Hello,

We rent field equipment to search teams, police units and organisers of field exercises. We need a battery-powered tactical multi-role quadcopter, about 150 a year. Our customers look ahead with it, and also use it to carry radio relays, detectors and small loads. They borrow it, so they handle it roughly.

One person must be able to launch it and catch it by hand, often where there is no level ground. Without a load it should weigh no more than 2 kg and fly for 30 minutes. It must also lift 1.36 kg. Our payload frames hang below the aircraft from four M3 screws on a rectangle of 30 mm across by 134 mm fore and aft. They need up to 20 W at battery voltage, and a data link.

The operator needs a daylight picture and a heat picture, from level ahead to straight down, at 2 km over open ground. It will be flown in rain and dust.

Our transport crates are 750 mm square inside. We want the aircraft to go in ready to fly, because loose parts don't come back to us.

Batteries get changed in the dark, with gloves on and with the payload still in place. This must need no tools, and it must not be possible to fit a battery the wrong way round. Our own workshop must be able to replace a damaged rotor arm with hand tools.

This is a premium product for us. Time out of service costs us more than a somewhat higher price, but we do compare prices.

Please tell us plainly where you can't meet a figure.

Regards,
Fleet manager

The designer's answer:

## What the rotors must lift

I set the power budget at a flying mass of 1.5 kg. My tally of the pieces comes to about 1.7 kg, still to be weighed, so I check loads at 1.7 kg. With the payload that is 3.06 kg, or 30 N: 7.5 N a rotor.

The crate limits the span. With motors 275 mm from the centre, neighbours stand 389 mm apart. Propellers of 254 mm then make a square of 389 + 254 = 643 mm, with 135 mm between discs. Propellers of 305 mm would also fit, at 694 mm, and would save hover power. But for the same thrust, torque grows with diameter. The smaller propeller needs an estimated 0.105 N m with the payload; the larger would need 0.126 N m, above the motor's 0.12 N m rating. It would call for a heavier motor, so 254 mm stays.

The four rotors are estimated to give 50 N at 14.4 V and 63 N on a full pack. Full thrust is then 15.8 N a rotor, at about 0.22 N m against a peak of 0.24 N m.

## Half an hour from one pack

Twelve 18650 cells, four in series and three in parallel, would hold 12 × 3.6 V × 2.6 Ah = 112 Wh. Hover at 1.5 kg is budgeted at 180 W. With a fifth of the charge kept back, that would give 0.8 × 112 / 180 = 0.5 h. At 1.7 kg, power rises with mass to the power 1.5, to about 217 W, and the time would fall to 25 minutes.

A fourth cell in each parallel group would add 180 g and bring back less than four minutes. It would also widen the pack by 22 mm, into the space of the power plug. So the pack has eight 21700 cells of 5 Ah and 45 A, four in series and two in parallel: 8 × 3.6 V × 5 Ah = 144 Wh for about 20 g more than the twelve. At 1.72 kg, hover takes about 221 W, which gives 0.8 × 144 / 221 = 0.52 h. These cells cost more, and they make the pack 5 mm deeper and the payload's posts as much longer.

Full throttle draws up to 84 A. The eight cells can give 90 A. The plug is rated at 90 A too, so the flight board holds the total there.

## Fixed arms, clamped between two plates

Folding arms would make a smaller parcel. The crate doesn't ask for that, and a hinge would sit where the arm's bending is greatest. Fixed arms win.

Each arm is a 7075-T6 tube, 15.875 mm outside with a 0.5 mm wall, weighing 12 g. Its nylon root collar ends 188 mm from the motor axis, so full thrust bends the tube there with 15.8 × 0.188 = 3.0 N m. On a section modulus of 90 mm³ that is 33 MPa, and at most 47 MPa on the net section at the locating hole inside the collar. The hole's edge can see three times that, 141 MPa, still below the 159 MPa that 7075-T6 stands for 500 million cycles. Carbon tube of the same mass would be stiffer, but aluminium shows its damage as a dent, which suits a hire fleet.

The collars sit between two 1.21 mm aluminium plates, 24 mm apart. Two screws draw each slit collar shut by 0.4 mm, then clamp the plates on metal sleeves. The preload of these screws therefore doesn't rest on nylon. At the pod, the tube is bonded in a saddle as well as clamped, and a peg holds the motor upright.

## Motors that carry and cool themselves

Each propeller sits directly on an outrunner. Torque passes from the magnets through can, bell and adapter to the propeller, so the 4 mm shaft only guides and holds. It runs in two 684 bearings with centres 18 mm apart.

Air enters by three 7 mm ports in the adapter and leaves by a 1.4 mm slit under the can ring. The drive board lies in the pod, pressed through a thermal pad on an aluminium cover that spreads its heat. Power and signal leads run inside the tube, where brush can't catch them.

## A hand or a load underneath

Legs would have to reach past the battery, and a hand-caught aircraft doesn't need them. The pack's underside is 99 mm below the tubes and the blades turn about 33 mm above them, which leaves roughly 132 mm between hand and discs. The blades still turn at the catch, so once the operator has called for one, the flight board stops them by itself as soon as the aircraft rests on the hand. That it does so at every called catch, and never too early, is to be tested.

The payload screws sit on ears of the lower plate. Their posts stand nearly 10 mm clear of the pack's ends, so the battery slides out sideways with the payload in place. At three times its weight, the payload puts 10 N on each ear. A window leaves a strip of plate 11 mm wide behind the ears. Even as a free beam over 74 mm, it would see 10 × 22 = 220 N mm on 2.7 mm³, or 82 MPa, well below the yield of 6061.

The pack hangs in a dovetail. Its hooks are flared at one end and blind at the other, so it goes on one way only. A thumb latch holds it, with a fin on each side against accidental release. The separate power plug is also the isolator.

## Looking level and straight down

The aircraft can turn to point the cameras, so a pan axis would only add mass. One tilt axis carries both cameras through 90 degrees, with stops 2 degrees past each end.

A servo on that axis would stand 17 mm outside the head's support, open to knocks. I put it 32 mm away under the shell's brow and drive the head through two equal gears. Even a 60 g head balanced 10 mm off its axis needs only 0.006 N m, against 0.05 N m rated. A stall at 0.14 N m puts 0.14 / 0.016 = 9 N on the teeth. The servo's deck rests on the post that locates the geared cheek, which keeps the teeth in mesh.

## Rain, dust and radio

A foam gasket seals the shell halves and a bulkhead closes off the open nose. The tub drains through two 5 mm holes. Each pod has its own gasket and drains. The camera windows are bonded in.

Two antennas hang behind the battery on springy stalks. The lower one reaches 23 mm below the pack, to see past it, and both bend aside when the aircraft is set down.

## Making 150 a year

Shells, tub, collars, pod housings and battery housing are sintered PA12, with walls mostly near 1 mm. Their bosses and hooks would need costly moulds for few pieces. Plates are laser-cut from 6061 sheet. Motor parts are turned, so their bearing seats and spigots stay concentric.

Propellers are the exception. At 300 of each hand a year, thin repeatable blades justify moulding in PA6-GF30, with 1 degree of draft in the hub.

Cells, magnets, stators, bearings, servo, cameras, radio and connectors are bought.

## Building and repairing it

Each arm is built as a unit: motor on its plate, phase leads soldered with the pod open, other leads threaded through the tube, then the pod closed. The arms slide into their collars and plug in while the tub is open. The upper plate, battery rail, camera head, flight board, radio deck and shell follow, then antennas, propellers and battery.

A propeller comes off with one nut. An arm is replaced whole, because its tube is bonded at the pod. The shell and upper plate must come off to reach its plugs. That keeps connectors out of the weather, but time out of service is dear to the buyer. The job has to be timed, and if it takes too long, the plugs must move to where a hatch can reach them.

## Verdict against the brief

- **Crate, 750 mm square:** met, 643 mm with propellers on.
- **Mass, 2 kg:** met on the estimate of about 1.7 kg; to be weighed.
- **30 minutes unladen:** about 31 minutes by the sum above, too close to call met until mass and hover power are measured.
- **1.36 kg payload:** met at 14.4 V, 50 N against 30 N. If thrust follows voltage squared, only about 35 N is left at 12 V, so loaded flights must end with charge in hand. The flight board brings a loaded aircraft back to the operator by itself, early enough to keep thrust for control until the catch, and lands it on the spot only if that fails. The voltages for both are to be found by test; this shortens loaded flights.
- **Payload screws:** met, four M3 on 30 × 134 mm.
- **Payload supply, 20 W and data:** met at 14.4 V, where 20 W draws 1.4 A through its own 2 A fuse. At 12 V it draws 1.7 A, above the three quarters of a fuse's rating that is usual for steady current, so the fuse must become 3 A.
- **Day and heat pictures, level to straight down:** met for the travel, 0 to 90 degrees. Whether propellers or a payload's posts show at the edges of the picture is to be tested.
- **2 km reach:** to be tested.
- **Rain and dust:** to be tested.
- **Launch and catch by one person:** to be tested, including a hard catch on the battery case's thin roof. A payload hangs where the hand would go, so its frame needs a safe place to hold, to be settled with the buyer.
- **Rough handling:** not shown; drops onto an arm, the camera head and the battery have to be worked out and tested.
- **Battery change:** no tools and one way round are met. Payload in place is met if the payload frame's posts are longer than 86 mm, so that it hangs below the pack. The buyer has yet to say whether they are; if not, each frame needs four longer posts, which aren't in the model yet. Gloves and darkness are to be tested.
- **Arm replacement with hand tools:** met, but slow; whether it is quick enough stays open.
- **150 a year:** the processes suit it.
- **Price:** not costed.

## Still to be proven

- **Before any release:** that the rotor stop acts at every called catch and never too early, and that the early return under load works, with the two voltages for loaded flights.

The rotor stop and the early return are the flight board's program, so the model that follows doesn't show them.

design.py (build123d, millimetres) builds the pieces and their assembly, and ends with product, the parts list, where each made piece names the folder of its shop programs. Its other words: bodies: what moves as one, the first standing still; joins: how the copies of a body hold; joints: a tree, each at 0 in the pose drawn; couples: gears, screws, belts and cables; cables: drawn only; order: each copy with the way it comes from, and how far; show: about six seconds of the product at work; yearly: how many are made in a year; spec: the ratings, loads, sizes and flows of such a product; drives: what moves each axis; tools: tool points with their payload; balances: it walks, flies, swims or balances. Part 1 of 3:

FILE: design.py
"""Tactical multi-role quadcopter: nose toward -y, its left side toward +x."""
import functools
import math

from build123d import *

# ---- Layout. Heights count from the plane of the tube axes.
ARM_Z = 122.2                               # that plane above the lowest antenna tip
MOTOR_R = 275
ARM_ANGLES = (225, 315, 45, 135)            # front right, front left, rear left, rear right
POST_SIDES = (1, -1, 1, -1)                 # the side of each arm on which its post stands
BLADE_ANGLES = (35, -50, 10, 60)             # each propeller from the line of its arm
WALL = 1                                    # sintered nylon
LEAD = 0.3                                  # lead-in chamfers
CLEAR = {1.6: 1.9, 2: 2.4, 2.2: 2.6, 2.5: 2.9, 3: 3.4}
PILOT = 1.7                                 # for 2.2 mm thread-forming screws
CLINCH_HOLE = 4.2                           # M3 clinch nut
STACK = 30.5                                # square of the board stack

# ---- Arm
TUBE_D, TUBE_WALL = 15.875, 0.5
TUBE_IN, TUBE_L, TUBE_PIN, TUBE_PIN_D = 61, 177, 13, 3.1    # locating holes
PLUG_L, PLUG_FLANGE, PLUG_FLANGE_D, PLUG_BORE = 7, 0.6, 15.5, 12
COLLAR_IN, COLLAR_L, COLLAR_D, COLLAR_SLIT = 60.3, 26.5, 22, 1.5
PINCH_R, PINCH_T, PINCH_D = (67, 81), 13, 7
LIMITER_D, LIMITER_BORE, COLLAR_SQUEEZE = 4, 2.7, 0.4       # metal sleeves on the pinch screws
COLLAR_BORE = TUBE_D - 0.09                                 # the slit collar springs onto the tube
POST_R, POST_T, POST_D, STEM_D = 80.5, 13.5, 16, 7

# ---- Pod, from the motor axis
POD_W, POD_IN, POD_CORNER = 38, -86, 7
PLATE_TOP, PLATE_T = -15.5, 2.28
BOX_H, BOX_W, RIB_D, RIB_Y, RIB_X = 12, 37, 10.4, 15, (-70, -14)
COVER_T, COVER_EDGE = 0.46, 0.2                                                    # edge break
CLAMP_X, CLAMP_Y, COLUMN_D, LEDGE_D = (-80, -23.5), 13.5, 6.2, 10
TIE_HOLES, NOSE_HOLES, NOSE_COLUMN_D = [(12.7, 9), (12.7, -9)], [(-5.5, 15.3), (-5.5, -15.3)], 4.8
DRAINS, DRAIN_D = [(-81, 0), (15.5, 0)], 2
CAP_GAP, CAP_KNEE, CAP_TOP, CAP_TOP_Y, CAP_BAND, CAP_BAND_X = 0.7, -9, 9.6, 8.2, 1.1, -46
CAP_MOTOR_R, SCALLOP_D, SCALLOP_Z = 20.3, 7, -6.5
SEAT_X, SEAT_L, SADDLE_W, SADDLE_TOP, PEG_D = (-81.5, -50), 9, 15.2, -4.5, 2.8
BAFFLE_W, POD_GASKET_T, POD_GASKET_W = 19, 1, 2                                    # foam under the cap's rim
DRIVE_X, DRIVE_W, DRIVE_NECK, DRIVE_T = (-76.3, -27.2, 5), 32, 20, 1.2
DRIVE_INLET, DRIVE_SIGNAL_X, PHASE_X, PHASE_PITCH = (-30, 5), -23.5, -8.3, 6       # wire joints and plug of the drive board
PAD_X, PAD_L, PAD_W, PAD_CORNER, PAD_T, PAD_GAP = -26, 54, 19, 2, 2.5, 2.2
PAD_RELIEF_D, FILM_X, FILM = 3.6, -19, (32, 20, 0.13)                              # round and under the wire joints
BOX_TOP = PLATE_TOP - PLATE_T
BOX_BOTTOM = BOX_TOP - BOX_H
CLAMP_HOLES = [(x, s * CLAMP_Y) for x in CLAMP_X for s in (1, -1)]
SEAT_HOLES = [(SEAT_X[1], s * 5) for s in (1, -1)]                                 # hold the saddle's outer seat on the plate
WIRE_JOINTS = [(DRIVE_INLET[0], s * DRIVE_INLET[1]) for s in (1, -1)] + [(PHASE_X, k * PHASE_PITCH) for k in (1, 0, -1)]

# ---- Motor, from the top of its plate
MOTOR_D, FLANGE_T, STEP_D, STEP_H = 37.5, 2.6, 29, 3.8
FOOT_HOLES = [(12.5, 0), (-12.5, 0), (0, 9.5), (0, -9.5)]   # M3 on the 19 x 25 motor cross
PHASE_HOLE, PHASE_HOLE_D = (7.3, 6.4), 6                    # outboard, where the plate carries no load
RELIEF_R, RELIEF_D, RELIEF_ANGLES = 11.8, 8, (132, 228)     # lighten the base
TOWER_D, TOWER_FOOT_D, TOWER_H, TOWER_LIP, TOWER_LIP_D = 11.5, 12.6, 23, 1, 7.6
SHAFT_D, BEARING_D, BEARING_W = 4, 9, 4                     # bearing 684
STATOR_Z, STATOR_D, STATOR_H, COIL_OVER, SLOTS, POLES = 13.5, 31, 8, 2.5, 12, 14
AIR_GAP, GLUE = 0.3, 0.04
MAGNET_T = 1.5                                              # on a steel ring, which shares their flux with the can
CAN_Z, CAN_H, CAN_BORE = 8.8, 20.5, 36.3
RING_H, RING_BORE, SPIGOT_H = 4.8, 35.2, 2                  # cooling air leaves by the slit under the ring
BELL_RIM, BELL_H = 1, 6.7
BELL_WEB, PILOT_H, BELL_HUB_D, BELL_HUB_H, GRUB_Z = 2.5, 1, 9, 5.5, 3
ADAPTER_D, ADAPTER_BORE, ADAPTER_H, ADAPTER_TOP = 28, 26, 12.3, 1.6
ADAPTER_SCREW_R, ADAPTER_COLUMN_R, ADAPTER_CORNER, BELL_VENT_R, BELL_VENT_D = 9, 2.2, 2.5, 8.7, 6.8
AIR_PORT_D, AIR_PORT_Z = 7, 5.4                             # cooling air enters the adapter here
STUD_D, STUD_L, STUD_THREAD = 5, 19.5, 9.5                  # M5 propeller seat
SHAFT_Z, CLIP_D, CLIP_T, CLIP_GROOVE, SLEEVE_D = -1.9, 3.2, 0.6, 0.7, 5.5          # clip DIN 6799 3.2
PRESS, BEARING_SEAT_D = 0.02, 8.99
BELL_Z = CAN_Z + CAN_H
BELL_SEAT = BELL_H + PILOT_H
ADAPTER_Z = BELL_Z + BELL_SEAT
SHAFT_L = ADAPTER_Z + BELL_HUB_H - SHAFT_Z
BEARING_TOP = TOWER_H - TOWER_LIP
SPACER_L = BEARING_TOP - 2 * BEARING_W
SLEEVE_L = ADAPTER_Z - BELL_WEB - BEARING_TOP

# ---- Propeller, 10 x 4.5 in
PROP_PITCH, PROP_HUB_D, PROP_HUB_H, PROP_BORE, PROP_BOSS_D = 114, 25, 11, 5.05, 9.4
PROP_WALL, BLADE_Z, BLADE_LAND, BLADE_STEEPEST, DRAFT = 1.6, 6.2, 0.8, 28, 1
PROP_RIBS, PROP_RIB_T, PROP_RIB_TIP, PROP_RIB_RAMP, PROP_TOP = 6, 1.9, 0.7, 1.4, 2
ROOT_FILLET, POCKET_FILLET = 1, 0.8                                                      # blade to hub, and in the hub's pockets
BLADE = [(9, 13, 3), (22, 17, 2.4), (36, 23.5, 2), (50, 27, 1.7), (66, 26, 1.5),
         (82, 23, 1.4), (98, 19, 1.3), (113, 14, 1.2), (127, 6, 1.2)]    # radius, chord, thickness

# ---- Hub
HUB_X, HUB_Y, HUB_FLAT, HUB_H, HUB_T, FLOOR_T = 44, 62, 60, 12, 1.21, 0.9
HUB_TOP = HUB_H + HUB_T
POWER_Z, POWER_T, POWER_HALF, POWER_FLAT = -6.5, 1.2, 34, 40
SOCKET_AT, SOCKET_Z, SOCKET_H = (52.5, 13), -8, 12                     # XT90 plug and socket
XT_W, XT_L, XT_PLUG_H, XT_NOSE, XT_PITCH = 10, 20.5, 18, 7, 11
XT_SCREWS, XT_EAR_T, XT_SEAT = [(0, -13), (0, 13)], 2, 5
SOCKET_TIES, SOCKET_EAR_W = [(SOCKET_AT[0] + x, SOCKET_AT[1] + y) for x, y in XT_SCREWS], 8      # hang the socket's pocket from the upper plate
TUB_HOLES = [(x, y) for x in (-40.5, 40.5) for y in (-28, 28)]
TUB_DRAINS, TUB_DRAIN_D = [(0, -48), (0, 48)], 5                       # over the lower plate's windows
PAYLOAD_SCREW_X, PAYLOAD_D, PAYLOAD_FLANGE = 8.5, 9, 1.6
HARD_POINTS = [(x, y) for x in (-15, 15) for y in (-67, 67)]           # M3 payload mount, on ears clear of the battery
EAR_W, PAYLOAD_BELOW = 10, 25                                          # the payload's middle under the battery
RAIL_HOLES = [(x, y) for x in (-34, 34) for y in (-13.5, 13.5)]
RAIL_X, RAIL_STOP, RAIL_HALF, RAIL_H, RAIL_PLAY = (-40, 46), 4, 17, 3.6, 0.35
HOOK_FLARE, HOOK_FLARE_L, HOOK_ROOM, KEY_L, KEY_Y = 2, 10, 0.5, 3, 10
RAIL_PAD, RAIL_PAD_T, RAIL_PAD_Y, RAIL_POCKET = (36, 6, 1.5), 3, 13, 1.5           # foam: length, width, corner
LATCH_ROOT, LATCH_W, LATCH_T, LATCH_BARB, LATCH_PLAY = -28.5, 16, 2, 1.5, 0.3
THUMB_L, THUMB_W, FIN_T, FIN_OUT, FIN_H = 8, 12, 1.6, 9, 22                        # the latch's tab and its guard
DAMPER_H, FLIGHT_SIZE, FLIGHT_T = 7, (42, 60), 1.2
TRAY_HOLES = [(x, y) for x in (-29, 29) for y in (-27, 27)]
STANDOFF_H, TRAY_T = 20, 0.76
SATELLITE_Y, ENCODER_Y, RADIO_Y, MODULE_SCREW_X, MODULE_H = -37, -3, 38, 11, 8
COMPASS_Y, COMPASS = -117, (12, 10, 2.5)                               # under the brow, far from the battery's current
TRAY_Z = HUB_TOP + STANDOFF_H
FLIGHT_Z = HUB_TOP + DAMPER_H
STACK_HOLES = [(x * STACK / 2, y * STACK / 2) for x in (-1, 1) for y in (-1, 1)]

# ---- Shell: corners as (x, y, radius) of the left half, and (y, z, radius) from the side
SEAM_Z, SEAM_GAP, SHELL_TAPER, ROOF_EDGE, BOSS_TOP = 37, 0.8, 4, 8, 56
GASKET_T, GASKET_ROOM, GASKET_W, FLANGE_W = 3, 2, 2.5, 3.8             # foam, squeezed by a third
BULKHEAD_Y, BULKHEAD_HOLE_Z, BULKHEAD_HOLE_D = -55.5, 28.5, 9          # between the open nose and the boards
STEM_Z, BROW_RIB = 32.5, 4                                             # where the shells' stems meet; rib inside the nose
SHELL_PLAN = [(13, -133, 12), (24.5, -118, 25), (45, -68, 40), (45, 70, 40), (38, 99, 16)]
BROW_ROOT, BROW_TIP = (-68, 65.5), (-145, 47.5)
RADOME_D, RADOME_TOP, RADOME_EDGE = 50, 72, 14                         # the crown over the satellite patch
SHELL_ROOF = [(-145, 20), (110, 20), (110, 38), (82, 63, 25), (20, 66, 200), (*BROW_ROOT, 60), BROW_TIP]
SHELL_KEEL = [(-145, 31.5), (-113, 31.5, 2), (-110, 22.5, 2), (-64, HUB_TOP), (110, HUB_TOP), (110, 45), (-145, 45)]
NOSE_BAY, SHELL_HATCH = [(29.5, -92), (32, -72), (32, -61.5)], [(26, -54), (37, -44), (37, 44), (19, 59.5)]
PANEL_Y, PANEL_Z, PANEL_DEPTH = (-42, 20), (20, 35), 0.2
PORT_AT, PORT_D, BUTTON_AT, BUTTON_D = (-35, 31.5), 3, (-29, 24), 6
BUTTON_WALL, BUTTON_PAD_D, PATCH_D, MEMBRANE_T = 2, 11, 7.6, 0.3
GASKET_Z = SEAM_Z - SEAM_GAP / 2

# ---- Camera head, from its tilt axis
TILT_Y, TILT_Z, TILT_RANGE = -102, 6, 90
HEAD_W, FACE_W, FACET_DEPTH, HEAD_R, FACE_WALL = 42, 19, 9, 22.5, 2.2
SUNK_DEPTH, SUNK_RIM, SUNK_Z = 0.4, 2, (-19.5, 20)                     # the panel in each side facet
HEAD_BROW, HEAD_KNEE, HEAD_CHIN, HEAD_HEEL = (-30, HEAD_R), (-28, -9), (-18, -21.5), (HEAD_R, -24.5)
HEAD_SEAM = [(-18.8, 30), (-13.7, 1), (-2.3, -19), (30, -23.3), (30, 30)]
PANE_W, PANE_H, PANE_T, PANE_LAP = 16, 14, 1, 1.5
DAY_Z, THERMAL_Z, DAY_SIZE, THERMAL_SIZE = 14, -1.2, 12, 18
VENT_Y, VENT_SIZE = -8, (12, 6)
CARRIER_Y, CARRIER_T, HEAD_SCREW = -2.5, 1.52, (14, 9)
DAY_SCREW_X, THERMAL_SCREW_X = 4, 6.5
LAMP_Y, LAMP_Z, LAMP, LAMP_SEAT_W = -17.5, -14.3, (17, 7, 2.5), 2      # square to the cameras' axes
HEAD_OUTLET = (8, -6)                                                  # of the leads, in the head's back
TRUNNION_D, TRUNNION_FLAT, TRUNNION_FLANGE_D = 8, 3.3, 11
JOURNAL_D, TILT_BEARING_D, TILT_SEAT_D, TILT_BEARING_W = 3, 7, 6.97, 3 # bearing 683
GEAR_X, GEAR_W, GEAR_MODULE, GEAR_TEETH, BACKLASH = 21.9, 3, 0.8, 40, 0.15
HEAD_SECTOR, SERVO_SECTOR, MESH_ANGLE = 13, 14, 65                     # teeth kept; line of centres
CHEEK_X, CHEEK_T, CHEEK_HOLES = 25.3, 3.2, [(36.3, 18), (36.3, 26.5)]
DOWELS, DOWEL_D, DOWEL_L, DOWEL_PRESS = [(36.3, 13.2), (36.3, 31.3)], 2, 6, 0.05   # locate each cheek, and so the gears' mesh
DOWEL_SLOT = 2.8                                                       # the upper dowel's seat, long toward the lower one
BUTTRESS_T, BUTTRESS_OUT, CHEEK_POST = 3, 11, (6, 6.8)                 # of the nose bracket
SERVO_DECK_T = 5                                                       # rests on the geared cheek's post and keeps the gears in mesh
CHEEK = [(-13, 0, 6), (-2, -17, 4), (7, -17, 4), (15, -2), (23, 9.5, 6), (39.7, 9.8, 2), (39.7, 34.7, 2), (32, 34.7, 3), (-5, 11.5, 8)]
CAP_SCREW, BEARING_CAP, BEARING_CAP_T = 4, 12.5, 0.76
STOP_R, STOP_ANGLES, STOP_HOLE_D = 9, (-47, 177), 1.95                 # 2 degrees past each end of the range
SERVO_L, SERVO_T, SERVO_H, SERVO_NOSE, SERVO_TABS, SERVO_TAB_Z = 23.5, 8, 17, 5.5, 29, 4.5
SERVO_HOLE_D = 2.3                                                     # close on its screws
SPLINE_D, SPLINE_ROOT_D, SPLINE_TEETH, SPLINE_L = 3.9, 3.5, 25, 2.8    # micro servo spline
SERVO_X = GEAR_X - 0.6
SERVO_Y = TILT_Y + GEAR_MODULE * GEAR_TEETH * math.cos(math.radians(MESH_ANGLE))
SERVO_Z = TILT_Z + GEAR_MODULE * GEAR_TEETH * math.sin(math.radians(MESH_ANGLE))
SERVO_MID = SERVO_NOSE - SERVO_L / 2
TRUNNION_X = HEAD_W / 2 - WALL

# ---- Battery, from its top face
PACK_TOP, PACK_W, PACK_L, PACK_H, PACK_CORNER, PACK_WALL = -17.4, 92, 106, 80.6, 10, 0.9
PACK_SEAM, PACK_RIM, PACK_EDGE, PACK_PANEL, PACK_PLAY = 4.4, 7, 5, (62, 59, 0.8), 0.3
PACK_RIB = (1, 56, 3)                                                  # three under the top, clear of the cells
COVER_DISH = (48, 50, 1.5)                                             # sunk in the underside
CELL_D, CELL_H, CELL_PITCH = 21.6, 70, (26, 23)                        # 21700 cells
CELL_CAP_D, CELL_RING, CELL_RING_T = 8, (21, 10), 0.25                 # flat top, and the paper ring round it
STRIP_T, STRIP_W, END_STRIP_W, FOAM_T, COMB_T, COMB_IN = 0.3, 9, 9, 6, 0.8, 12.5
TAP_W, TAB_L, TAB_BEND = 3, 10.5, 0.5                                     # the strips' tabs
GUARD_X, GUARD_L, GUARD_H, GUARD_T = 35, 80, 61, 1                     # protection board
PACK_SCREWS = [(x, y) for x in (-40.5, 40.5) for y in (-47.5, 47.5)]
FUSE, FUSE_Y = (6.7, 12.5, 10), 16
PACK_LEADS, PACK_LEAD_Z, LEAD_D, PACK_VENT_Z, PACK_VENT_D = (28, 34.5), -30.5, 5, -57, 5
CELL_TOP = -(PACK_H + PACK_WALL - CELL_H) / 2
CELL_X = [k * CELL_PITCH[0] for k in (-0.5, 0.5)]
CELL_Y = [k * CELL_PITCH[1] for k in (-1.5, -0.5, 0.5, 1.5)]

# ---- Antennas
JACK_X, JACK_Y, JACK_D, JACK_FLOOR, SMA_TOP = 25, 85, 6.35, 2, 8       # SMA, 1/4-36
STALK_D, STALK_BEND, CLOVER_SWEEP, DIPOLE_SWEEP = 3.6, 12, 15, -3
CLOVER_KNEE, CLOVER_SLANT, CLOVER_L, CLOVER_TWIST = -8, 28, 88, 38
DIPOLE_KNEE, DIPOLE_SLANT, DIPOLE_L, DIPOLE_TWIST = -48, 57, 108, -58
LOBE_D, LOBE_R, LOBE_BEND, LOBE_LEAN, FEED_R = 1, 20.5, 2, 45, 3
SHIELD_END, DIELECTRIC_D, CORE_D, FEED_CAP_D, FEED_CAP_Z = 0.5, 3, 0.9, 5.4, (1.2, 3.2)    # the cloverleaf's feed
ROD_D, ROD_L, ROD_GAP, TEE_D, TEE_L, TEE_NECK = 2.5, 31, 1, 5.5, 16, 9
FEED_GAP = ROD_D / 2 + 1                                               # the stalk ends short of the rods

UP = (Align.CENTER, Align.CENTER, Align.MIN)
DOWN = (Align.CENTER, Align.CENTER, Align.MAX)


def polar(r, angle):
    return r * math.cos(math.radians(angle)), r * math.sin(math.radians(angle))


def on_arm(angle, r, t):
    """The place r along an arm and t to its left."""
    return tuple(a + b for a, b in zip(polar(r, angle), polar(t, angle + 90)))


def mirrored(half):
    return half + [(-p[0], *p[1:]) for p in reversed(half)]


def outline(points, plane=Plane.XY, inset=0):
    """A polygon; a third number rounds that corner."""
    with BuildSketch(plane) as sketch:
        Polygon(*[p[:2] for p in points], align=None)
        for p in points:
            if len(p) > 2:
                fillet(sketch.vertices().sort_by_distance((*p[:2], 0))[0], p[2])
        if inset:
            offset(amount=-inset)
    return sketch.sketch


def section(points):
    """Half the section of a round piece, as (radius, z)."""
    return outline(points, Plane.XZ)


def sleeve_section(d, bore, length, edge):
    r, b = d / 2, bore / 2
    return [(b, 0), (r - edge, 0), (r, edge), (r, length - edge), (r - edge, length), (b, length)]


POSTS = [on_arm(a, POST_R, s * POST_T) for a, s in zip(ARM_ANGLES, POST_SIDES)]
PINCHES = [on_arm(a, r, -s * PINCH_T) for a, s in zip(ARM_ANGLES, POST_SIDES) for r in PINCH_R]
LOCATORS = [polar(TUBE_IN + TUBE_PIN, a) for a in ARM_ANGLES]
RELIEF_HOLES = [polar(RELIEF_R, a) for a in RELIEF_ANGLES]
ADAPTER_ANGLES = (30, 150, 270)
AIR_ANGLES = [a + 60 for a in ADAPTER_ANGLES]
ADAPTER_HOLES = [polar(ADAPTER_SCREW_R, a) for a in ADAPTER_ANGLES]
BELL_VENTS = [polar(BELL_VENT_R, a) for a in AIR_ANGLES]
CAP_HOLES = [(x * CAP_SCREW, y * CAP_SCREW) for x in (-1, 1) for y in (-1, 1)]
STOP_HOLES = [polar(STOP_R, a) for a in STOP_ANGLES]
CAMERA_HOLES = [(s * x, z) for x, z in ((DAY_SCREW_X, DAY_Z), (THERMAL_SCREW_X, THERMAL_Z)) for s in (1, -1)]
MODULE_HOLES = [(s * MODULE_SCREW_X, y) for y in (ENCODER_Y, RADIO_Y) for s in (1, -1)]


# ======== Motor
BASE_SECTION = [(BEARING_SEAT_D / 2, LEAD), (BEARING_SEAT_D / 2 + LEAD, 0), (MOTOR_D / 2, 0), (MOTOR_D / 2, FLANGE_T), (STEP_D / 2 + STEP_H - FLANGE_T, FLANGE_T),
                (STEP_D / 2, STEP_H), (TOWER_FOOT_D / 2, STEP_H), (TOWER_FOOT_D / 2, STATOR_Z), (TOWER_D / 2, STATOR_Z), (TOWER_D / 2, TOWER_H - LEAD),
                (TOWER_D / 2 - LEAD, TOWER_H), (TOWER_LIP_D / 2, TOWER_H), (TOWER_LIP_D / 2, BEARING_TOP), (BEARING_SEAT_D / 2, BEARING_TOP)]


def make_motor_base():
    with BuildPart() as base:
        revolve(section(BASE_SECTION), Axis.Z)
        for holes, d in ((FOOT_HOLES, 3), (RELIEF_HOLES, RELIEF_D), ([PHASE_HOLE], PHASE_HOLE_D), (TIE_HOLES, CLEAR[2])):
            with Locations(*holes):
                Cylinder(d / 2, STEP_H, align=UP, mode=Mode.SUBTRACT)
    return base.part


SPIGOT_R, BELL_BORE_R = (CAN_BORE - GLUE) / 2, 17.3
BELL_SECTION = [((SHAFT_D - PRESS) / 2, BELL_SEAT - BELL_WEB), (ADAPTER_BORE / 2 + 0.9, BELL_SEAT - BELL_WEB), (BELL_BORE_R, 0.4), (BELL_BORE_R, -SPIGOT_H),
                (SPIGOT_R - LEAD, -SPIGOT_H), (SPIGOT_R, LEAD - SPIGOT_H), (SPIGOT_R, 0), (MOTOR_D / 2, 0), (MOTOR_D / 2, BELL_RIM), (ADAPTER_D / 2, BELL_H),
                (ADAPTER_BORE / 2 - GLUE, BELL_H), (ADAPTER_BORE / 2 - GLUE, BELL_SEAT - LEAD), (ADAPTER_BORE / 2 - GLUE - LEAD, BELL_SEAT), (BELL_HUB_D / 2, BELL_SEAT),
                (BELL_HUB_D / 2, BELL_SEAT + BELL_HUB_H), ((SHAFT_D - PRESS) / 2, BELL_SEAT + BELL_HUB_H)]
GRUB_ANGLE = AIR_ANGLES[0]


def make_motor_bell():
    with BuildPart() as bell:
        revolve(section(BELL_SECTION), Axis.Z)
        with Locations((0, 0, BELL_SEAT)):
            with Locations(*ADAPTER_HOLES):
                Cylinder(1, BELL_WEB, align=DOWN, mode=Mode.SUBTRACT)
            with Locations(*BELL_VENTS):
                Cylinder(BELL_VENT_D / 2, BELL_WEB, align=DOWN, mode=Mode.SUBTRACT)
        with Locations(Pos(0, 0, BELL_SEAT + GRUB_Z) * Rot(0, 0, GRUB_ANGLE) * Rot(0, 90, 0)):
            Cylinder(1.25, BELL_HUB_D, align=UP, mode=Mode.SUBTRACT)
    return bell.part


CAN_SECTION = sleeve_section(MOTOR_D, CAN_BORE, CAN_H, 0.1)


def make_motor_can():
    with BuildPart() as can:
        revolve(section(CAN_SECTION), Axis.Z)
    return can.part


RING_SECTION = [(RING_BORE / 2, 0), (MOTOR_D / 2 - LEAD, 0), (MOTOR_D / 2, LEAD), (MOTOR_D / 2, RING_H), (SPIGOT_R, RING_H),
                (SPIGOT_R, RING_H + SPIGOT_H - 0.2), (SPIGOT_R - 0.2, RING_H + SPIGOT_H), (RING_BORE / 2, RING_H + SPIGOT_H)]


def make_can_ring():
    """Keeps the open end of the can round."""
    with BuildPart() as ring:
        revolve(section(RING_SECTION), Axis.Z)
    return ring.part


GROOVE_TOP = -SHAFT_Z + 0.05
SHAFT_SECTION = [(0, 0), (SHAFT_D / 2 - LEAD, 0), (SHAFT_D / 2, LEAD), (SHAFT_D / 2, GROOVE_TOP - CLIP_GROOVE), (CLIP_D / 2, GROOVE_TOP - CLIP_GROOVE),
                 (CLIP_D / 2, GROOVE_TOP), (SHAFT_D / 2, GROOVE_TOP), (SHAFT_D / 2, SHAFT_L - LEAD), (SHAFT_D / 2 - LEAD, SHAFT_L), (0, SHAFT_L)]


def make_motor_shaft():
    """A light press fit in both bearings, the upper one pressed on to a depth stop. The bell goes on last, flush with its end, and the grub screw keeps it there."""
    with BuildPart() as shaft:
        revolve(section(SHAFT_SECTION), Axis.Z)
    return shaft.part


SLEEVE_SECTION = sleeve_section(SLEEVE_D, SHAFT_D + 0.1, SLEEVE_L, 0.1)
SPACER_SECTION = sleeve_section(BEARING_D - 0.1, TOWER_LIP_D, SPACER_L, 0.1)


def make_shaft_sleeve():
    with BuildPart() as sleeve:
        revolve(section(SLEEVE_SECTION), Axis.Z)
    return sleeve.part


def make_bearing_spacer():
    with BuildPart() as spacer:
        revolve(section(SPACER_SECTION), Axis.Z)
    return spacer.part


ADAPTER_SKIRT = PILOT_H - 0.1
ADAPTER_SECTION = [(0, 0), (ADAPTER_BORE / 2, 0), (ADAPTER_BORE / 2, -ADAPTER_SKIRT), (ADAPTER_D / 2, -ADAPTER_SKIRT), (ADAPTER_D / 2, ADAPTER_H - 0.8),
                   (ADAPTER_D / 2 - 0.8, ADAPTER_H), (STUD_D / 2, ADAPTER_H), (STUD_D / 2, ADAPTER_H + STUD_L - 0.6), (STUD_D / 2 - 0.6, ADAPTER_H + STUD_L), (0, ADAPTER_H + STUD_L)]


def adapter_pocket():
    """The room between the adapter's three screw columns."""
    with BuildSketch() as pocket:
        Circle(ADAPTER_BORE / 2 - 0.1)
        with PolarLocations(ADAPTER_SCREW_R + 3, len(ADAPTER_ANGLES), ADAPTER_ANGLES[0]):
            SlotCenterToCenter(6, 2 * ADAPTER_COLUMN_R, mode=Mode.SUBTRACT)
        fillet([v for v in pocket.vertices() if math.hypot(v.X, v.Y) > ADAPTER_SCREW_R + 3], ADAPTER_CORNER)
    return pocket.sketch


def make_propeller_adapter():
    """Air enters by its ports, passes the bell's vents and the windings, and is flung out under the can ring."""
    with BuildPart() as adapter:
        revolve(section(ADAPTER_SECTION), Axis.Z)
        extrude(adapter_pocket(), ADAPTER_H - ADAPTER_TOP, mode=Mode.SUBTRACT)
        with Locations(*ADAPTER_HOLES):
            Cylinder(CLEAR[2] / 2, ADAPTER_H, align=UP, mode=Mode.SUBTRACT)
        with Locations(*[Rot(0, 0, a) * Pos(BELL_VENT_R, 0, AIR_PORT_Z) * Rot(0, 90, 0) for a in AIR_ANGLES]):
            Cylinder(AIR_PORT_D / 2, ADAPTER_D, align=UP, mode=Mode.SUBTRACT)
    return adapter.part


def make_stator():
    with BuildSketch() as teeth:
        Circle(STATOR_D / 2)
        Circle(STATOR_D / 2 - 1.2, mode=Mode.SUBTRACT)
        with PolarLocations(STATOR_D / 2, SLOTS, 180 / SLOTS):
            Rectangle(4, 1.6, mode=Mode.SUBTRACT)
        Circle(8.5)
        Circle((TOWER_D + GLUE) / 2, mode=Mode.SUBTRACT)
    with BuildPart() as stator:
        extrude(teeth.sketch, STATOR_H)
        with PolarLocations(8.2, SLOTS) as coils:
            for coil in coils.locations:
                with BuildSketch(Plane(coil * Pos(0, 0, STATOR_H / 2) * Rot(0, 90, 0))):
                    SlotOverall(STATOR_H + 2 * COIL_OVER, 4.2)
        extrude(amount=6.2)
    return stator.part


def make_magnet_ring():
    with BuildPart() as ring:
        with BuildSketch():
            Circle((CAN_BORE - GLUE) / 2)
            Circle(STATOR_D / 2 + AIR_GAP, mode=Mode.SUBTRACT)
            with PolarLocations(STATOR_D / 2, POLES):
                Rectangle(2 * (AIR_GAP + MAGNET_T), 1.6, mode=Mode.SUBTRACT)
        extrude(amount=STATOR_H)
    return ring.part


# ======== Propeller
def blade_points(r, chord, thick, hand):
    """Back and face of the blade at radius r, from the trailing to the leading edge."""
    pitch = math.radians(min(math.degrees(math.atan(PROP_PITCH / (2 * math.pi * r))), BLADE_STEEPEST))
    back, face = [], []
    for s, fat in ((0, 0), (0.25, 0.5), (0.5, 0.9), (0.75, 0.95), (0.9, 0.6), (1, 0)):
        along, camber = (s - 0.6) * chord, 0.12 * chord * s * (1 - s)
        y, z, half = along * math.cos(pitch), BLADE_Z + along * math.sin(pitch) + camber, (BLADE_LAND + fat * (thick - BLADE_LAND)) / 2
        back.append((hand * y, z + half))
        face.append((hand * y, z - half))
    return back, face


def blade_section(r, chord, thick, hand):
    back, face = blade_points(r, chord, thick, hand)
    with BuildSketch(Plane.YZ.offset(r)) as airfoil:
        with BuildLine():
            Spline(*back)
            Line(back[-1], face[-1])
            Spline(*reversed(face))
            Line(face[0], back[0])
        make_face()
    return airfoil.sketch


@functools.cache
def blade(hand):
    with BuildPart() as part:
        loft([blade_section(*station, hand) for station in BLADE])
    return part.part


def hub_pockets():
    """Six like pockets, with a rib behind each blade. The ribs' pointed ends turn the hub until the adapter's screw heads lie between them."""
    depth = PROP_HUB_H - PROP_TOP
    root = PROP_RIB_T / 2 + (depth - PROP_RIB_RAMP) * math.tan(math.radians(DRAFT))
    rib = outline(mirrored([(PROP_RIB_TIP / 2, 0), (PROP_RIB_T / 2, PROP_RIB_RAMP), (root, depth)]), Plane.YZ)
    with BuildPart() as pockets:
        with BuildSketch():
            Circle(PROP_HUB_D / 2 - PROP_WALL + 0.4)
            Circle(PROP_BOSS_D / 2, mode=Mode.SUBTRACT)
        extrude(amount=depth, taper=DRAFT)
        for k in range(PROP_RIBS // 2):
            extrude(Rot(0, 0, k * 360 / PROP_RIBS) * rib, PROP_HUB_D, both=True, mode=Mode.SUBTRACT)
        corners = [e for e in pockets.edges() if e.bounding_box().size.Z > 0.1]
        fillet(corners + pockets.edges().group_by(Axis.Z)[-1], POCKET_FILLET)
    return pockets.part


def propeller(hand):
    """Each propeller, like each rotor, is balanced to 1 g mm on the bench before it is fitted."""
    lean = math.tan(math.radians(DRAFT))
    with BuildPart() as prop:
        revolve(section([(0, 0), (PROP_HUB_D / 2 + 0.4 - lean * PROP_HUB_H / 2, 0), (PROP_HUB_D / 2 + 0.4, PROP_HUB_H / 2),
                         (PROP_HUB_D / 2 + 0.4 - lean * PROP_HUB_H / 2, PROP_HUB_H), (0, PROP_HUB_H)]), Axis.Z)
        with PolarLocations(0, 2):
            add(blade(hand))
        fillet(prop.edges(Select.NEW), ROOT_FILLET)
        add(hub_pockets(), mode=Mode.SUBTRACT)
        Cone(PROP_BORE / 2, PROP_BORE / 2 + 0.6 * lean * PROP_HUB_H, PROP_HUB_H, align=UP, mode=Mode.SUBTRACT)
    return prop.part


def make_anticlockwise_propeller():
    return propeller(1)


def make_clockwise_propeller():
    return propeller(-1)


# ======== Pod and arm
def pod_outline(width, z=0):
    inner, corner = POD_IN + (POD_W - width) / 2, POD_CORNER - (POD_W - width) / 2
    with BuildSketch(Plane.XY.offset(z)) as pod:
        add(outline([(inner, -width / 2, corner), (0, -width / 2), (0, width / 2), (inner, width / 2, corner)]))
        Circle(width / 2)
    return pod.sketch


def motor_plate_blank():
    with BuildPart() as plate:
        with BuildSketch():
            add(pod_outline(POD_W))
            Circle(BEARING_D / 2 - 0.4, mode=Mode.SUBTRACT)
            for holes, d in ((FOOT_HOLES, CLEAR[3]), ([PHASE_HOLE], PHASE_HOLE_D), (CLAMP_HOLES, CLEAR[2.5]), (SEAT_HOLES, CLEAR[2.2]),
                             ([(x, 0) for x in SEAT_X], PEG_D + 0.3)):
                with Locations(*holes):
                    Circle(d / 2, mode=Mode.SUBTRACT)
            add(outline([(-76, -14, 3), (-54.5, -14, 3), (-54.5, 14, 3), (-76, 14, 3)]), mode=Mode.SUBTRACT)
            add(outline([(-45.5, -13, 3), (-36, -13, 3), (-26, -4, 3), (-26, 4, 3), (-36, 13, 3), (-45.5, 13, 3)]), mode=Mode.SUBTRACT)    # cable way
        extrude(amount=PLATE_T)
    return plate.part


def make_motor_plate():
    with BuildPart() as plate:
        add(motor_plate_blank())
        with Locations(*TIE_HOLES):     # tapped M2
            Hole(1)
    return plate.part


def pod_cover_blank():
    with BuildPart() as cover:
        with BuildSketch():
            add(pod_outline(BOX_W))
            for holes, d in ((CLAMP_HOLES + NOSE_HOLES, CLEAR[2.2]), (TIE_HOLES, CLEAR[2]), (DRAINS, DRAIN_D)):
                with Locations(*holes):
                    Circle(d / 2, mode=Mode.SUBTRACT)
        extrude(amount=COVER_T)
    return cover.part


def make_pod_cover():
    """The drive board's heat spreader. The edge that a catching hand meets is broken."""
    with BuildPart() as cover:
        add(pod_cover_blank())
        chamfer(cover.faces().sort_by(Axis.Z)[0].outer_wire().edges(), COVER_EDGE)
    return cover.part


def make_pod_box():
    ribs = [Pos(sum(RIB_X) / 2, s * RIB_Y, BOX_H / 2) * Rot(0, 90, 0) for s in (1, -1)]
    with BuildPart() as box:
        extrude(pod_outline(BOX_W), BOX_H)
        with Locations(*ribs):
            Cylinder(RIB_D / 2, RIB_X[1] - RIB_X[0])
        extrude(pod_outline(BOX_W - 2 * WALL), BOX_H, mode=Mode.SUBTRACT)
        with Locations(*ribs):
            Cylinder(RIB_D / 2 - WALL, RIB_X[1] - RIB_X[0] - 2 * WALL, mode=Mode.SUBTRACT)
        with BuildSketch():
            with Locations(*CLAMP_HOLES):
                Circle(COLUMN_D / 2)
            with Locations(*[(x, math.copysign(CLAMP_Y + 2.2, y)) for x, y in CLAMP_HOLES if x == CLAMP_X[1]]):
                Rectangle(COLUMN_D - 1, 5)
            with Locations(*[(x - 2, math.copysign(CLAMP_Y + 1.2, y)) for x, y in CLAMP_HOLES if x == CLAMP_X[0]]):
                Circle(2.4)
            with Locations(*NOSE_HOLES, *TIE_HOLES):
                Circle(NOSE_COLUMN_D / 2)
        extrude(amount=BOX_H)
        with Locations(*[(x, y, PAD_GAP + DRIVE_T) for x, y in CLAMP_HOLES]):
            Cylinder(LEDGE_D / 2, 1.5, align=UP)        # ledges for the drive board
        with Locations(*CLAMP_HOLES, *NOSE_HOLES):
            Cylinder(PILOT / 2, BOX_H, align=UP, mode=Mode.SUBTRACT)
        with Locations(*TIE_HOLES):     # screws into the plate, so that the box braces it under the motor
            Cylinder(CLEAR[2] / 2, BOX_H, align=UP, mode=Mode.SUBTRACT)
        with Locations(*[(x, y, BOX_H) for x, y in CLAMP_HOLES]):
            Cylinder(1.75, 5.4, align=DOWN, mode=Mode.SUBTRACT)
    return box.part


def cap_section(x, rise=0, inset=0):
    foot = PLATE_TOP + CAP_GAP - 2 * inset
    return outline(mirrored([(BOX_W / 2, foot), (BOX_W / 2, CAP_KNEE, 3), (CAP_TOP_Y + rise, CAP_TOP + rise, 6)]), Plane.YZ.offset(x), inset)


def make_pod_cap():
    foot, end = PLATE_TOP + CAP_GAP, POD_IN + (POD_W - BOX_W) / 2
    with BuildPart() as skin:
        extrude(cap_section(end), -end)
        extrude(cap_section(CAP_BAND_X, CAP_BAND), -CAP_BAND_X)
        extrude(pod_outline(BOX_W, foot), 30, mode=Mode.INTERSECT)
        Cylinder(CAP_MOTOR_R, 40, mode=Mode.SUBTRACT)
    with BuildPart() as room:
        extrude(cap_section(end, inset=WALL), -end)
        extrude(cap_section(CAP_BAND_X + WALL, CAP_BAND, WALL), -CAP_BAND_X - WALL)
        extrude(pod_outline(BOX_W - 2 * WALL, foot - 1), 30, mode=Mode.INTERSECT)
        Cylinder(CAP_MOTOR_R + WALL, 40, mode=Mode.SUBTRACT)
        with Locations(*[(x, y, SCALLOP_Z - WALL) for x, y in CLAMP_HOLES]):
            Cylinder(SCALLOP_D / 2 + WALL, 20, align=UP, mode=Mode.SUBTRACT)
        with Locations(*CLAMP_HOLES):
            Cylinder(COLUMN_D / 2 - 0.4, 40, mode=Mode.SUBTRACT)
        with Locations(*[(x, 0) for x in (SEAT_X[0] + 2.5, SEAT_X[1])]):
            Box(2.5, POD_W, 40, mode=Mode.SUBTRACT)     # ribs that bear on the tube
    with BuildPart() as cap:
        add(skin.part)
        add(room.part, mode=Mode.SUBTRACT)
        with BuildSketch(Plane.YZ.offset(POD_IN)):
            Circle(TUBE_D / 2)
            Rectangle(TUBE_D, 20, align=(Align.CENTER, Align.MAX))
        extrude(amount=TUBE_IN + TUBE_L + 2 - MOTOR_R - POD_IN, mode=Mode.SUBTRACT)
        with Locations(*[(x, y, PLATE_TOP) for x, y in CLAMP_HOLES if x == CLAMP_X[1]]):
            Cylinder(COLUMN_D / 2 - 0.4, CAP_GAP, align=UP)     # feet under the two screws that straddle no seat
        with Locations(*[(x, y, SCALLOP_Z) for x, y in CLAMP_HOLES]):
            Cylinder(SCALLOP_D / 2, 20, align=UP, mode=Mode.SUBTRACT)
            Cylinder(CLEAR[2.5] / 2, 20, align=DOWN, mode=Mode.SUBTRACT)
    return cap.part


def make_pod_gasket():
    """Under the cap's rim."""
    with BuildSketch() as room:
        add(pod_outline(BOX_W - 2 * POD_GASKET_W))
        Circle(CAP_MOTOR_R + POD_GASKET_W, mode=Mode.SUBTRACT)
    with BuildPart() as gasket:
        with BuildSketch():
            add(pod_outline(BOX_W))
            Circle(CAP_MOTOR_R, mode=Mode.SUBTRACT)
            add(room.sketch, mode=Mode.SUBTRACT)
            with Locations((POD_IN, 0)):
                Rectangle(SEAT_L, BAFFLE_W, mode=Mode.SUBTRACT)
        extrude(amount=POD_GASKET_T)
    return gasket.part


def make_pod_saddle():
    """The tube is bonded in it, and its peg clocks the motor upright. The baffle shuts the cap's slot under the tube."""
    baffle_x = POD_IN + (POD_W - BOX_W) / 2 + WALL + 0.2
    with BuildPart() as saddle:
        with Locations(*[(x, 0, PLATE_TOP) for x in SEAT_X]):
            Box(SEAT_L - 1, SADDLE_W, SADDLE_TOP - PLATE_TOP, align=UP)
            Cylinder(PEG_D / 2, PLATE_T - 0.8, align=DOWN)
        with Locations((sum(SEAT_X) / 2, 0, PLATE_TOP)):
            Box(SEAT_X[1] - SEAT_X[0], 5, WALL, align=UP)
        with Locations((SEAT_X[0] + 0.6, 0, PLATE_TOP + 3.7)):
            Box(4, SADDLE_W, 4.4, mode=Mode.SUBTRACT)
        with Locations((baffle_x + WALL / 2, 0, PLATE_TOP)):
            Box(WALL, BAFFLE_W, -PLATE_TOP - WALL, align=UP)
        Cylinder((TUBE_D + GLUE) / 2, -2 * POD_IN + 4, rotation=(0, 90, 0), mode=Mode.SUBTRACT)
        with Locations((TUBE_IN + TUBE_L - TUBE_PIN - MOTOR_R, 0, -TUBE_D / 2 - 0.5)):
            Cylinder(PEG_D / 2, 1.7, align=UP)
        with Locations(*[(x, y, PLATE_TOP) for x, y in SEAT_HOLES]):
            Cylinder(PILOT / 2, 7.9, align=UP, mode=Mode.SUBTRACT)
    return saddle.part


def drive_outline():
    x0, x1, x2 = DRIVE_X
    half = [(x0, DRIVE_W / 2, 1), (x1, DRIVE_W / 2, 1), (x1, DRIVE_NECK / 2, 1), (x2, DRIVE_NECK / 2, 1)]
    return outline(half + [(p[0], -p[1], p[2]) for p in reversed(half)])


def make_drive_board():
    with BuildPart() as board:
        extrude(drive_outline(), DRIVE_T)
    return board.part


def make_thermal_pad():
    """Relieved round the wire joints, which are clipped to 1 mm."""
    with BuildPart() as pad:
        with BuildSketch():
            RectangleRounded(PAD_L, PAD_W, PAD_CORNER)
            with Locations(*[(x - PAD_X, y) for x, y in WIRE_JOINTS]):
                Circle(PAD_RELIEF_D / 2, mode=Mode.SUBTRACT)
        extrude(amount=PAD_T)
    return pad.part


def make_arm_tube():
    with BuildPart() as tube:
        with BuildSketch(Plane.YZ):
            Circle(TUBE_D / 2)
            Circle(TUBE_D / 2 - TUBE_WALL, mode=Mode.SUBTRACT)
        extrude(amount=TUBE_L)
        with Locations((TUBE_PIN, 0), (TUBE_L - TUBE_PIN, 0)):
            Cylinder(TUBE_PIN_D / 2, 2 * TUBE_D, mode=Mode.SUBTRACT)
    return tube.part


PLUG_R = TUBE_D / 2 - TUBE_WALL - 0.05
PLUG_SECTION = [(PLUG_BORE / 2 + 0.5, -PLUG_FLANGE), (PLUG_FLANGE_D / 2, -PLUG_FLANGE), (PLUG_FLANGE_D / 2, 0), (PLUG_R, 0), (PLUG_R, PLUG_L - LEAD),
                (PLUG_R - LEAD, PLUG_L), (PLUG_BORE / 2, PLUG_L), (PLUG_BORE / 2, 0.5 - PLUG_FLANGE)]


def make_tube_plug():
    """Keeps the tube's end round and guards the wires."""
    with BuildPart() as plug:
        revolve(section(PLUG_SECTION), Axis.Z)
    return plug.part


def make_root_collar():
    """Slit along one side, with the post on the other; turned over for the arms of the other hand."""
    pinches, post = [(r - COLLAR_IN, -PINCH_T) for r in PINCH_R], (POST_R - COLLAR_IN, POST_T)
    locator, along = (TUBE_IN + TUBE_PIN - COLLAR_IN, 0), dict(rotation=(0, 90, 0), align=UP)
    with BuildPart() as collar:
        with Locations(post):
            Cylinder(POST_D / 2, 2 * HUB_H)
            with Locations((0, 0, 0.8), Pos(0, 0, -0.8) * Rot(180, 0, 0)):
                Cylinder(POST_D / 2 - WALL, HUB_H, align=UP, mode=Mode.SUBTRACT)
            Cylinder(STEM_D / 2, 2 * HUB_H)
        Cylinder(COLLAR_D / 2, COLLAR_L, **along)
        with Locations(*pinches, locator):
            Cylinder(PINCH_D / 2, 2 * HUB_H)
        with Locations((sum(x for x, _ in pinches) / 2, -PINCH_T + 1)):
            Box(PINCH_R[1] - PINCH_R[0], 5, 6)
        Cylinder(COLLAR_BORE / 2, 2 * COLLAR_L, mode=Mode.SUBTRACT, **along)
        with Locations((COLLAR_L - 0.5, 0)):
            Cone(COLLAR_BORE / 2, COLLAR_BORE / 2 + 1, 1, mode=Mode.SUBTRACT, **along)
        Box(COLLAR_L + 1, 2 * PINCH_T, COLLAR_SLIT, align=(Align.MIN, Align.MAX, Align.CENTER), mode=Mode.SUBTRACT)
        with Locations(*pinches):
            Cylinder(LIMITER_D / 2 + 0.1, 2 * HUB_H, mode=Mode.SUBTRACT)
        with Locations(post, locator):
            Cylinder(CLEAR[3] / 2, 2 * HUB_H, mode=Mode.SUBTRACT)
        with Locations(*[Pos(*locator, s * HUB_H) for s in (1, -1)]):
            Cylinder(2, 2 * 3.3, mode=Mode.SUBTRACT)    # for the locating screw's insert
    return collar.part


LIMITER_L = 2 * HUB_H - COLLAR_SQUEEZE


def make_limiter():
    """The pinch screws draw the collar shut on the tube and then clamp the hub plates on these, metal to metal."""
    with BuildPart() as limiter:
        Cylinder(LIMITER_D / 2, LIMITER_L, align=UP)
        Hole(LIMITER_BORE / 2)
    return limiter.part


# ======== Hub
def octagon(half_x, half_y, flat, z=0, inset=0):
    reach = flat * math.sqrt(2)
    return outline(mirrored([(reach - half_y, -half_y, 3), (half_x, half_x - reach, 3), (half_x, reach - half_x, 3), (reach - half_y, half_y, 3)]), Plane.XY.offset(z), inset)


LOBE_END, LOBE_FORK = PINCH_R[1] + 5, TUBE_IN + TUBE_PIN + 4.5
LOBE = [(HUB_FLAT - 8, -PINCH_T - 5), (LOBE_END, -PINCH_T - 5, 4.5), (LOBE_END, 5 - PINCH_T, 4.5), (LOBE_FORK, 5 - PINCH_T, 2), (LOBE_FORK, POST_T - 6, 2), (LOBE_END, POST_T - 6, 5),
        (LOBE_END, POST_T + 6, 5.5), (POST_R - 6, POST_T + 6, 6), (HUB_FLAT - 2, 10)]       # along and across an arm
LOBE_WINDOW = [(HUB_FLAT + 2, -8, 2), (HUB_FLAT + 9.5, -8, 2), (HUB_FLAT + 9.5, 8, 2), (HUB_FLAT + 2, 6, 2)]


def hub_plate_outline():
    with BuildSketch() as plate:
        add(octagon(HUB_X, HUB_Y, HUB_FLAT))
        for angle, side in zip(ARM_ANGLES, POST_SIDES):
            for points, mode in ((LOBE, Mode.ADD), (LOBE_WINDOW, Mode.SUBTRACT)):
                add(outline([(*on_arm(angle, p[0], side * p[1]), *p[2:]) for p in points]), mode=mode)
        for holes, d in ((POSTS, CLEAR[3]), (PINCHES, LIMITER_BORE)):
            with Locations(*holes):
                Circle(d / 2, mode=Mode.SUBTRACT)
    return plate.sketch


def make_lower_hub_plate():
    with BuildPart() as plate:
        with BuildSketch():
            add(hub_plate_outline())
            for x, y in HARD_POINTS:
                SlotCenterPoint((x, math.copysign(HUB_Y, y)), (x, y), EAR_W)
            for holes, d in ((TUB_HOLES, CLEAR[2.2]), (RAIL_HOLES + HARD_POINTS, CLINCH_HOLE)):
                with Locations(*holes):
                    Circle(d / 2, mode=Mode.SUBTRACT)
            RectangleRounded(58, 40, 5, mode=Mode.SUBTRACT)
            for s in (1, -1):
                add(outline(mirrored([(37, s * 24, 4), (37, s * 37, 4), (23, s * 51, 4)])), mode=Mode.SUBTRACT)
        extrude(amount=HUB_T)
    return plate.part


def make_upper_hub_plate():
    with BuildPart() as plate:
        with BuildSketch():
            add(hub_plate_outline())
            with Locations(SOCKET_AT):
                with Locations((-3, 0)):
                    RectangleRounded(XT_W + 10, XT_L + 4, 2)
            SlotCenterPoint(SOCKET_AT, SOCKET_TIES[0], SOCKET_EAR_W)
            for holes, d in ((LOCATORS, CLEAR[3]), (SOCKET_TIES, CLEAR[2.2]), (STACK_HOLES + TRAY_HOLES, CLINCH_HOLE)):
                with Locations(*holes):
                    Circle(d / 2, mode=Mode.SUBTRACT)
            RectangleRounded(20, 30, 4, mode=Mode.SUBTRACT)
            with GridLocations(57, 0, 2, 1):
                RectangleRounded(16, 42, 4, mode=Mode.SUBTRACT)
            for s in (1, -1):
                add(outline(mirrored([(20, s * 21, 3), (20, s * 33, 3), (33, s * 35, 3), (33, s * 41, 3), (19, s * 55, 4)])), mode=Mode.SUBTRACT)
        extrude(amount=HUB_T)
    return plate.part


SERVO_SEAT_X = SERVO_TAB_Z - SERVO_X
SERVO_SEATS = [SERVO_Y + SERVO_MID + s * SERVO_TABS / 2 for s in (-1, 1)]
DOWEL_SEATS = [(TILT_Y + y, TILT_Z + z) for y, z in DOWELS]

def make_lower_body():
    """The tub between the hub plates, with the power socket's pocket and the nose bracket."""
    front, deck, pocket_h = -HUB_Y - 0.3, SERVO_Z + SERVO_T / 2 + 0.2, HUB_H - SOCKET_Z - XT_SEAT
    tab_x, tabs, post_z = SERVO_SEAT_X, SERVO_SEATS, DOWEL_SEATS[0][1] - 3
    cheek_holes = [(TILT_Y + y, TILT_Z + z) for y, z in CHEEK_HOLES]
    buttress = [(front + 4, -HUB_H), (front + 4, HUB_H), (front, HUB_H), (front, deck), (front - CHEEK_POST[1], deck), (front - CHEEK_POST[1], SERVO_Z - 4),
                (front - BUTTRESS_OUT, post_z), (front - BUTTRESS_OUT, HUB_H - 4), (front - 3, -HUB_H)]
    with BuildPart() as body:
        extrude(octagon(HUB_X, HUB_Y, HUB_FLAT, -HUB_H), 2 * HUB_H)
        with BuildSketch(Plane.XY.offset(SOCKET_Z + XT_SEAT)):
            with Locations((SOCKET_AT[0] - 3, SOCKET_AT[1])):
                RectangleRounded(XT_W + 9.4, XT_L + 3.4, 2)
        extrude(amount=pocket_h)
        with Locations((0, front - WALL, -HUB_H)):
            Box(2 * CHEEK_X, 2 * WALL, 2 * HUB_H, align=(Align.CENTER, Align.MIN, Align.MIN))
        for x in (-CHEEK_X, CHEEK_X - BUTTRESS_T):      # beside the head's swing, into the tub's corners
            extrude(outline(buttress, Plane.YZ.offset(x)), BUTTRESS_T, dir=(1, 0, 0))
        extrude(octagon(HUB_X, HUB_Y, HUB_FLAT, FLOOR_T - HUB_H, WALL), 2 * HUB_H - FLOOR_T, mode=Mode.SUBTRACT)
        # nose bracket
        with Locations((0, front, HUB_H)):
            Box(2 * CHEEK_X, WALL, deck + WALL - HUB_H, align=(Align.CENTER, Align.MAX, Align.MIN))
        with Locations(*[(side * (CHEEK_X - CHEEK_POST[0] / 2), front, post_z) for side in (1, -1)]):
            Box(*CHEEK_POST, deck + WALL - post_z, align=(Align.CENTER, Align.MAX, Align.MIN))
        extrude(outline([(tab_x, tabs[0] - 2.5), (tab_x + 8, tabs[0] - 2.5), (8, front - 7), (CHEEK_X - 3, front - 4), (CHEEK_X - 3, front),
                         (-CHEEK_X, front), (-CHEEK_X, front - CHEEK_POST[1]), (tab_x, front - 9)], Plane.XY.offset(deck)), SERVO_DECK_T)
        with Locations(*[(tab_x, y, deck + WALL) for y in tabs]):
            Box(7, 5, SERVO_T + 0.6, align=(Align.MIN, Align.CENTER, Align.MAX))
        with Locations(*[Pos(tab_x, y, SERVO_Z) * Rot(0, 90, 0) for y in tabs]):
            Cylinder(PILOT / 2, 7, align=UP, mode=Mode.SUBTRACT)
        with Locations(*[Pos(s * CHEEK_X, y, z) * Rot(0, 90, 0) for y, z in cheek_holes for s in (1, -1)]):
            Cylinder(1.5, 9, mode=Mode.SUBTRACT)
        with BuildSketch(Plane.YZ.offset(CHEEK_X), Plane.YZ.offset(-CHEEK_X)):
            with Locations(DOWEL_SEATS[0]):
                Circle(DOWEL_D / 2)
            with Locations(DOWEL_SEATS[1]):
                SlotOverall(DOWEL_SLOT, DOWEL_D, rotation=90)
        extrude(amount=CHEEK_POST[0] + 0.5, both=True, mode=Mode.SUBTRACT)
        with Locations((0, front, 30)):
            Box(22, 6, 10, mode=Mode.SUBTRACT)
        # wire ways into the arms, seats and bosses
        with Locations(*[Rot(0, 0, a) * Pos(HUB_FLAT, 0) * Rot(0, 90, 0) for a in ARM_ANGLES]):
            Cylinder(PLUG_BORE / 2 + 0.5, 4, mode=Mode.SUBTRACT)
        with Locations(*[(x, y, -HUB_H) for x, y in STACK_HOLES]):
            Cylinder(2.7, POWER_Z + HUB_H, align=UP)
            Cylinder(PILOT / 2, POWER_Z + HUB_H, align=UP, mode=Mode.SUBTRACT)
        with Locations(*[(x, y, -HUB_H) for x, y in TUB_HOLES]):
            Cylinder(2.8, 6, align=UP)
            Cylinder(PILOT / 2, 6, align=UP, mode=Mode.SUBTRACT)
        with Locations(*[(x, y, -HUB_H) for x, y in RAIL_HOLES]):
            Cylinder(3.4, 2 * FLOOR_T, align=UP, mode=Mode.SUBTRACT)
        with Locations(*[(x, y, -HUB_H) for x, y in TUB_DRAINS]):
            Cylinder(TUB_DRAIN_D / 2, FLOOR_T, align=UP, mode=Mode.SUBTRACT)
        with Locations((*SOCKET_AT, SOCKET_Z)):
            with Locations(*[(x, y, XT_SEAT) for x, y in XT_SCREWS]):
                Cylinder(2.5, pocket_h, align=UP)
                Cylinder(PILOT / 2, pocket_h, align=UP, mode=Mode.SUBTRACT)
            Box(XT_W + 0.5, XT_L + 0.5, 30, align=UP, mode=Mode.SUBTRACT)
            with Locations((-5, 0, SOCKET_H - 2)):
                Box(XT_W + 10.8, XT_L + 0.8, 20, align=UP, mode=Mode.SUBTRACT)
        with Locations(Pos(0, HUB_Y) * Rot(90, 0, 0)):
            with Locations((PAYLOAD_SCREW_X, 0), (-PAYLOAD_SCREW_X, 0)):
                Cylinder(2.5, 8.5, align=UP)
                Cylinder(PILOT / 2, 8.5, align=UP, mode=Mode.SUBTRACT)
            Cylinder(PAYLOAD_D / 2 + 0.2, 3, align=UP, mode=Mode.SUBTRACT)
    return body.part


def make_battery_rail():
    """A dovetail across the belly, with a stop on the left and a finger latch on the right. Two foam pads press the pack down onto its flanks."""
    (start, end), low = RAIL_X, -RAIL_H
    catch, drop = -PACK_W / 2 - LATCH_PLAY, PACK_TOP + HUB_TOP - LATCH_BARB
    with BuildPart() as rail:
        extrude(outline(mirrored([(RAIL_HALF, 0), (RAIL_HALF + RAIL_H - 0.8, low + 0.8), (RAIL_HALF + RAIL_H - 0.8, low)]), Plane.YZ.offset(start)), end - start)
        with Locations((end, 0, 0)):
            Box(RAIL_STOP, 2 * RAIL_HALF + 16, RAIL_H, align=(Align.MAX, Align.CENTER, Align.MAX))
        with BuildSketch():
            with Locations((2, 0)):
                RectangleRounded(52, 17, 3)
            with Locations((36, 0)):
                RectangleRounded(11, 16, 3)
            with Locations((LATCH_ROOT, 0)):
                Rectangle(LATCH_ROOT - start, LATCH_W + 2, align=(Align.MAX, Align.CENTER))
            for s in (1, -1):       # lead-in for the hooks
                Polygon(*[(start, s * (RAIL_HALF + 0.5)), (start + 7, s * (RAIL_HALF + RAIL_H)), (start, s * (RAIL_HALF + RAIL_H))][::s], align=None)
        extrude(amount=low, mode=Mode.SUBTRACT)
        with BuildSketch(Plane.XY.offset(low)):
            with GridLocations(0, 2 * RAIL_PAD_Y, 1, 2):
                RectangleRounded(RAIL_PAD[0] + 0.6, RAIL_PAD[1] + 0.6, RAIL_PAD[2])
        extrude(amount=RAIL_POCKET, mode=Mode.SUBTRACT)
        with Locations((LATCH_ROOT, 0, low)):
            Box(LATCH_ROOT - catch, LATCH_W, LATCH_T, align=(Align.MAX, Align.CENTER, Align.MIN))
        extrude(outline([(catch, low + LATCH_T), (catch - THUMB_L, low + LATCH_T), (catch - THUMB_L, low), (catch - 5, low),
                         (catch - 1, drop), (catch, drop)], Plane.XZ), THUMB_W / 2, both=True)
        with Locations(*[Pos(x, y, low) * Rot(180, 0, 0) for x, y in RAIL_HOLES]):
            CounterSinkHole(CLEAR[3] / 2, 3.4, RAIL_H, counter_sink_angle=90)
    return rail.part


def make_rail_pad():
    with BuildPart() as pad:
        with BuildSketch():
            RectangleRounded(*RAIL_PAD)
        extrude(amount=RAIL_PAD_T)
    return pad.part


def make_power_board():
    with BuildPart() as board:
        extrude(octagon(POWER_HALF, POWER_HALF, POWER_FLAT), POWER_T)
        with Locations(*STACK_HOLES):
            Hole(1.6)
    return board.part


def make_flight_board():
    with BuildPart() as board:
        with BuildSketch():
            RectangleRounded(*FLIGHT_SIZE, 3)
        extrude(amount=FLIGHT_T)
        with Locations(*STACK_HOLES):
            Hole(1.6)
    return board.part


def make_radio_tray():
    """Shields the satellite patch from the boards and leads the radio's heat into the frame."""
    x, y = TRAY_HOLES[-1]
    with BuildPart() as tray:
        with BuildSketch():
            add(outline(mirrored([(14, -51, 3), (14, -y - 4, 2), (x + 4, -y - 4, 4), (x + 4, -y + 4, 4), (15, -y + 6, 3),
                                  (15, y - 6, 3), (x + 4, y - 4, 4), (x + 4, y + 4, 4), (15, y + 6, 2), (15, 52, 3)])))
            for holes, d in ((TRAY_HOLES, CLEAR[3]), (MODULE_HOLES, CLEAR[2])):
                with Locations(*holes):
                    Circle(d / 2, mode=Mode.SUBTRACT)
        extrude(amount=TRAY_T)
    return tray.part


# ======== Shell
def seam_outline(z, inset=0):
    with BuildSketch(Plane.XY.offset(z)) as seam:
        add(outline(mirrored(SHELL_PLAN), inset=inset))
        with Locations(*POSTS):
            Circle(POST_D / 2 - inset)
    return seam.sketch


@functools.cache
def canopy(inset):
    """The upper shell as one solid, or the room in it."""
    with BuildPart() as top:
        extrude(outline(mirrored(SHELL_PLAN), Plane.XY.offset(SEAM_Z + SEAM_GAP / 2), inset), 40, taper=SHELL_TAPER)
        extrude(outline(SHELL_ROOF, Plane.YZ, inset), 60, both=True, mode=Mode.INTERSECT)
        roof = [e for f in top.faces() if f.normal_at().Z > 0.4 for e in f.edges()]
        fillet([e for e in roof if sum(e.is_same(other) for other in roof) == 1], ROOF_EDGE - inset)
        with Locations(*[(x, y, SEAM_Z + SEAM_GAP / 2) for x, y in POSTS]):
            add(boss(POST_D, BOSS_TOP - SEAM_Z, 5, inset))
        with Locations((0, SATELLITE_Y, BOSS_TOP)):
            add(boss(RADOME_D, RADOME_TOP - BOSS_TOP, RADOME_EDGE, inset))
    return top.part


def boss(d, height, edge, inset):
    with BuildPart() as part:
        Cylinder(d / 2 - inset, height - inset, align=UP)
        fillet(part.edges().sort_by(Axis.Z)[-1], edge - inset)
    return part.part
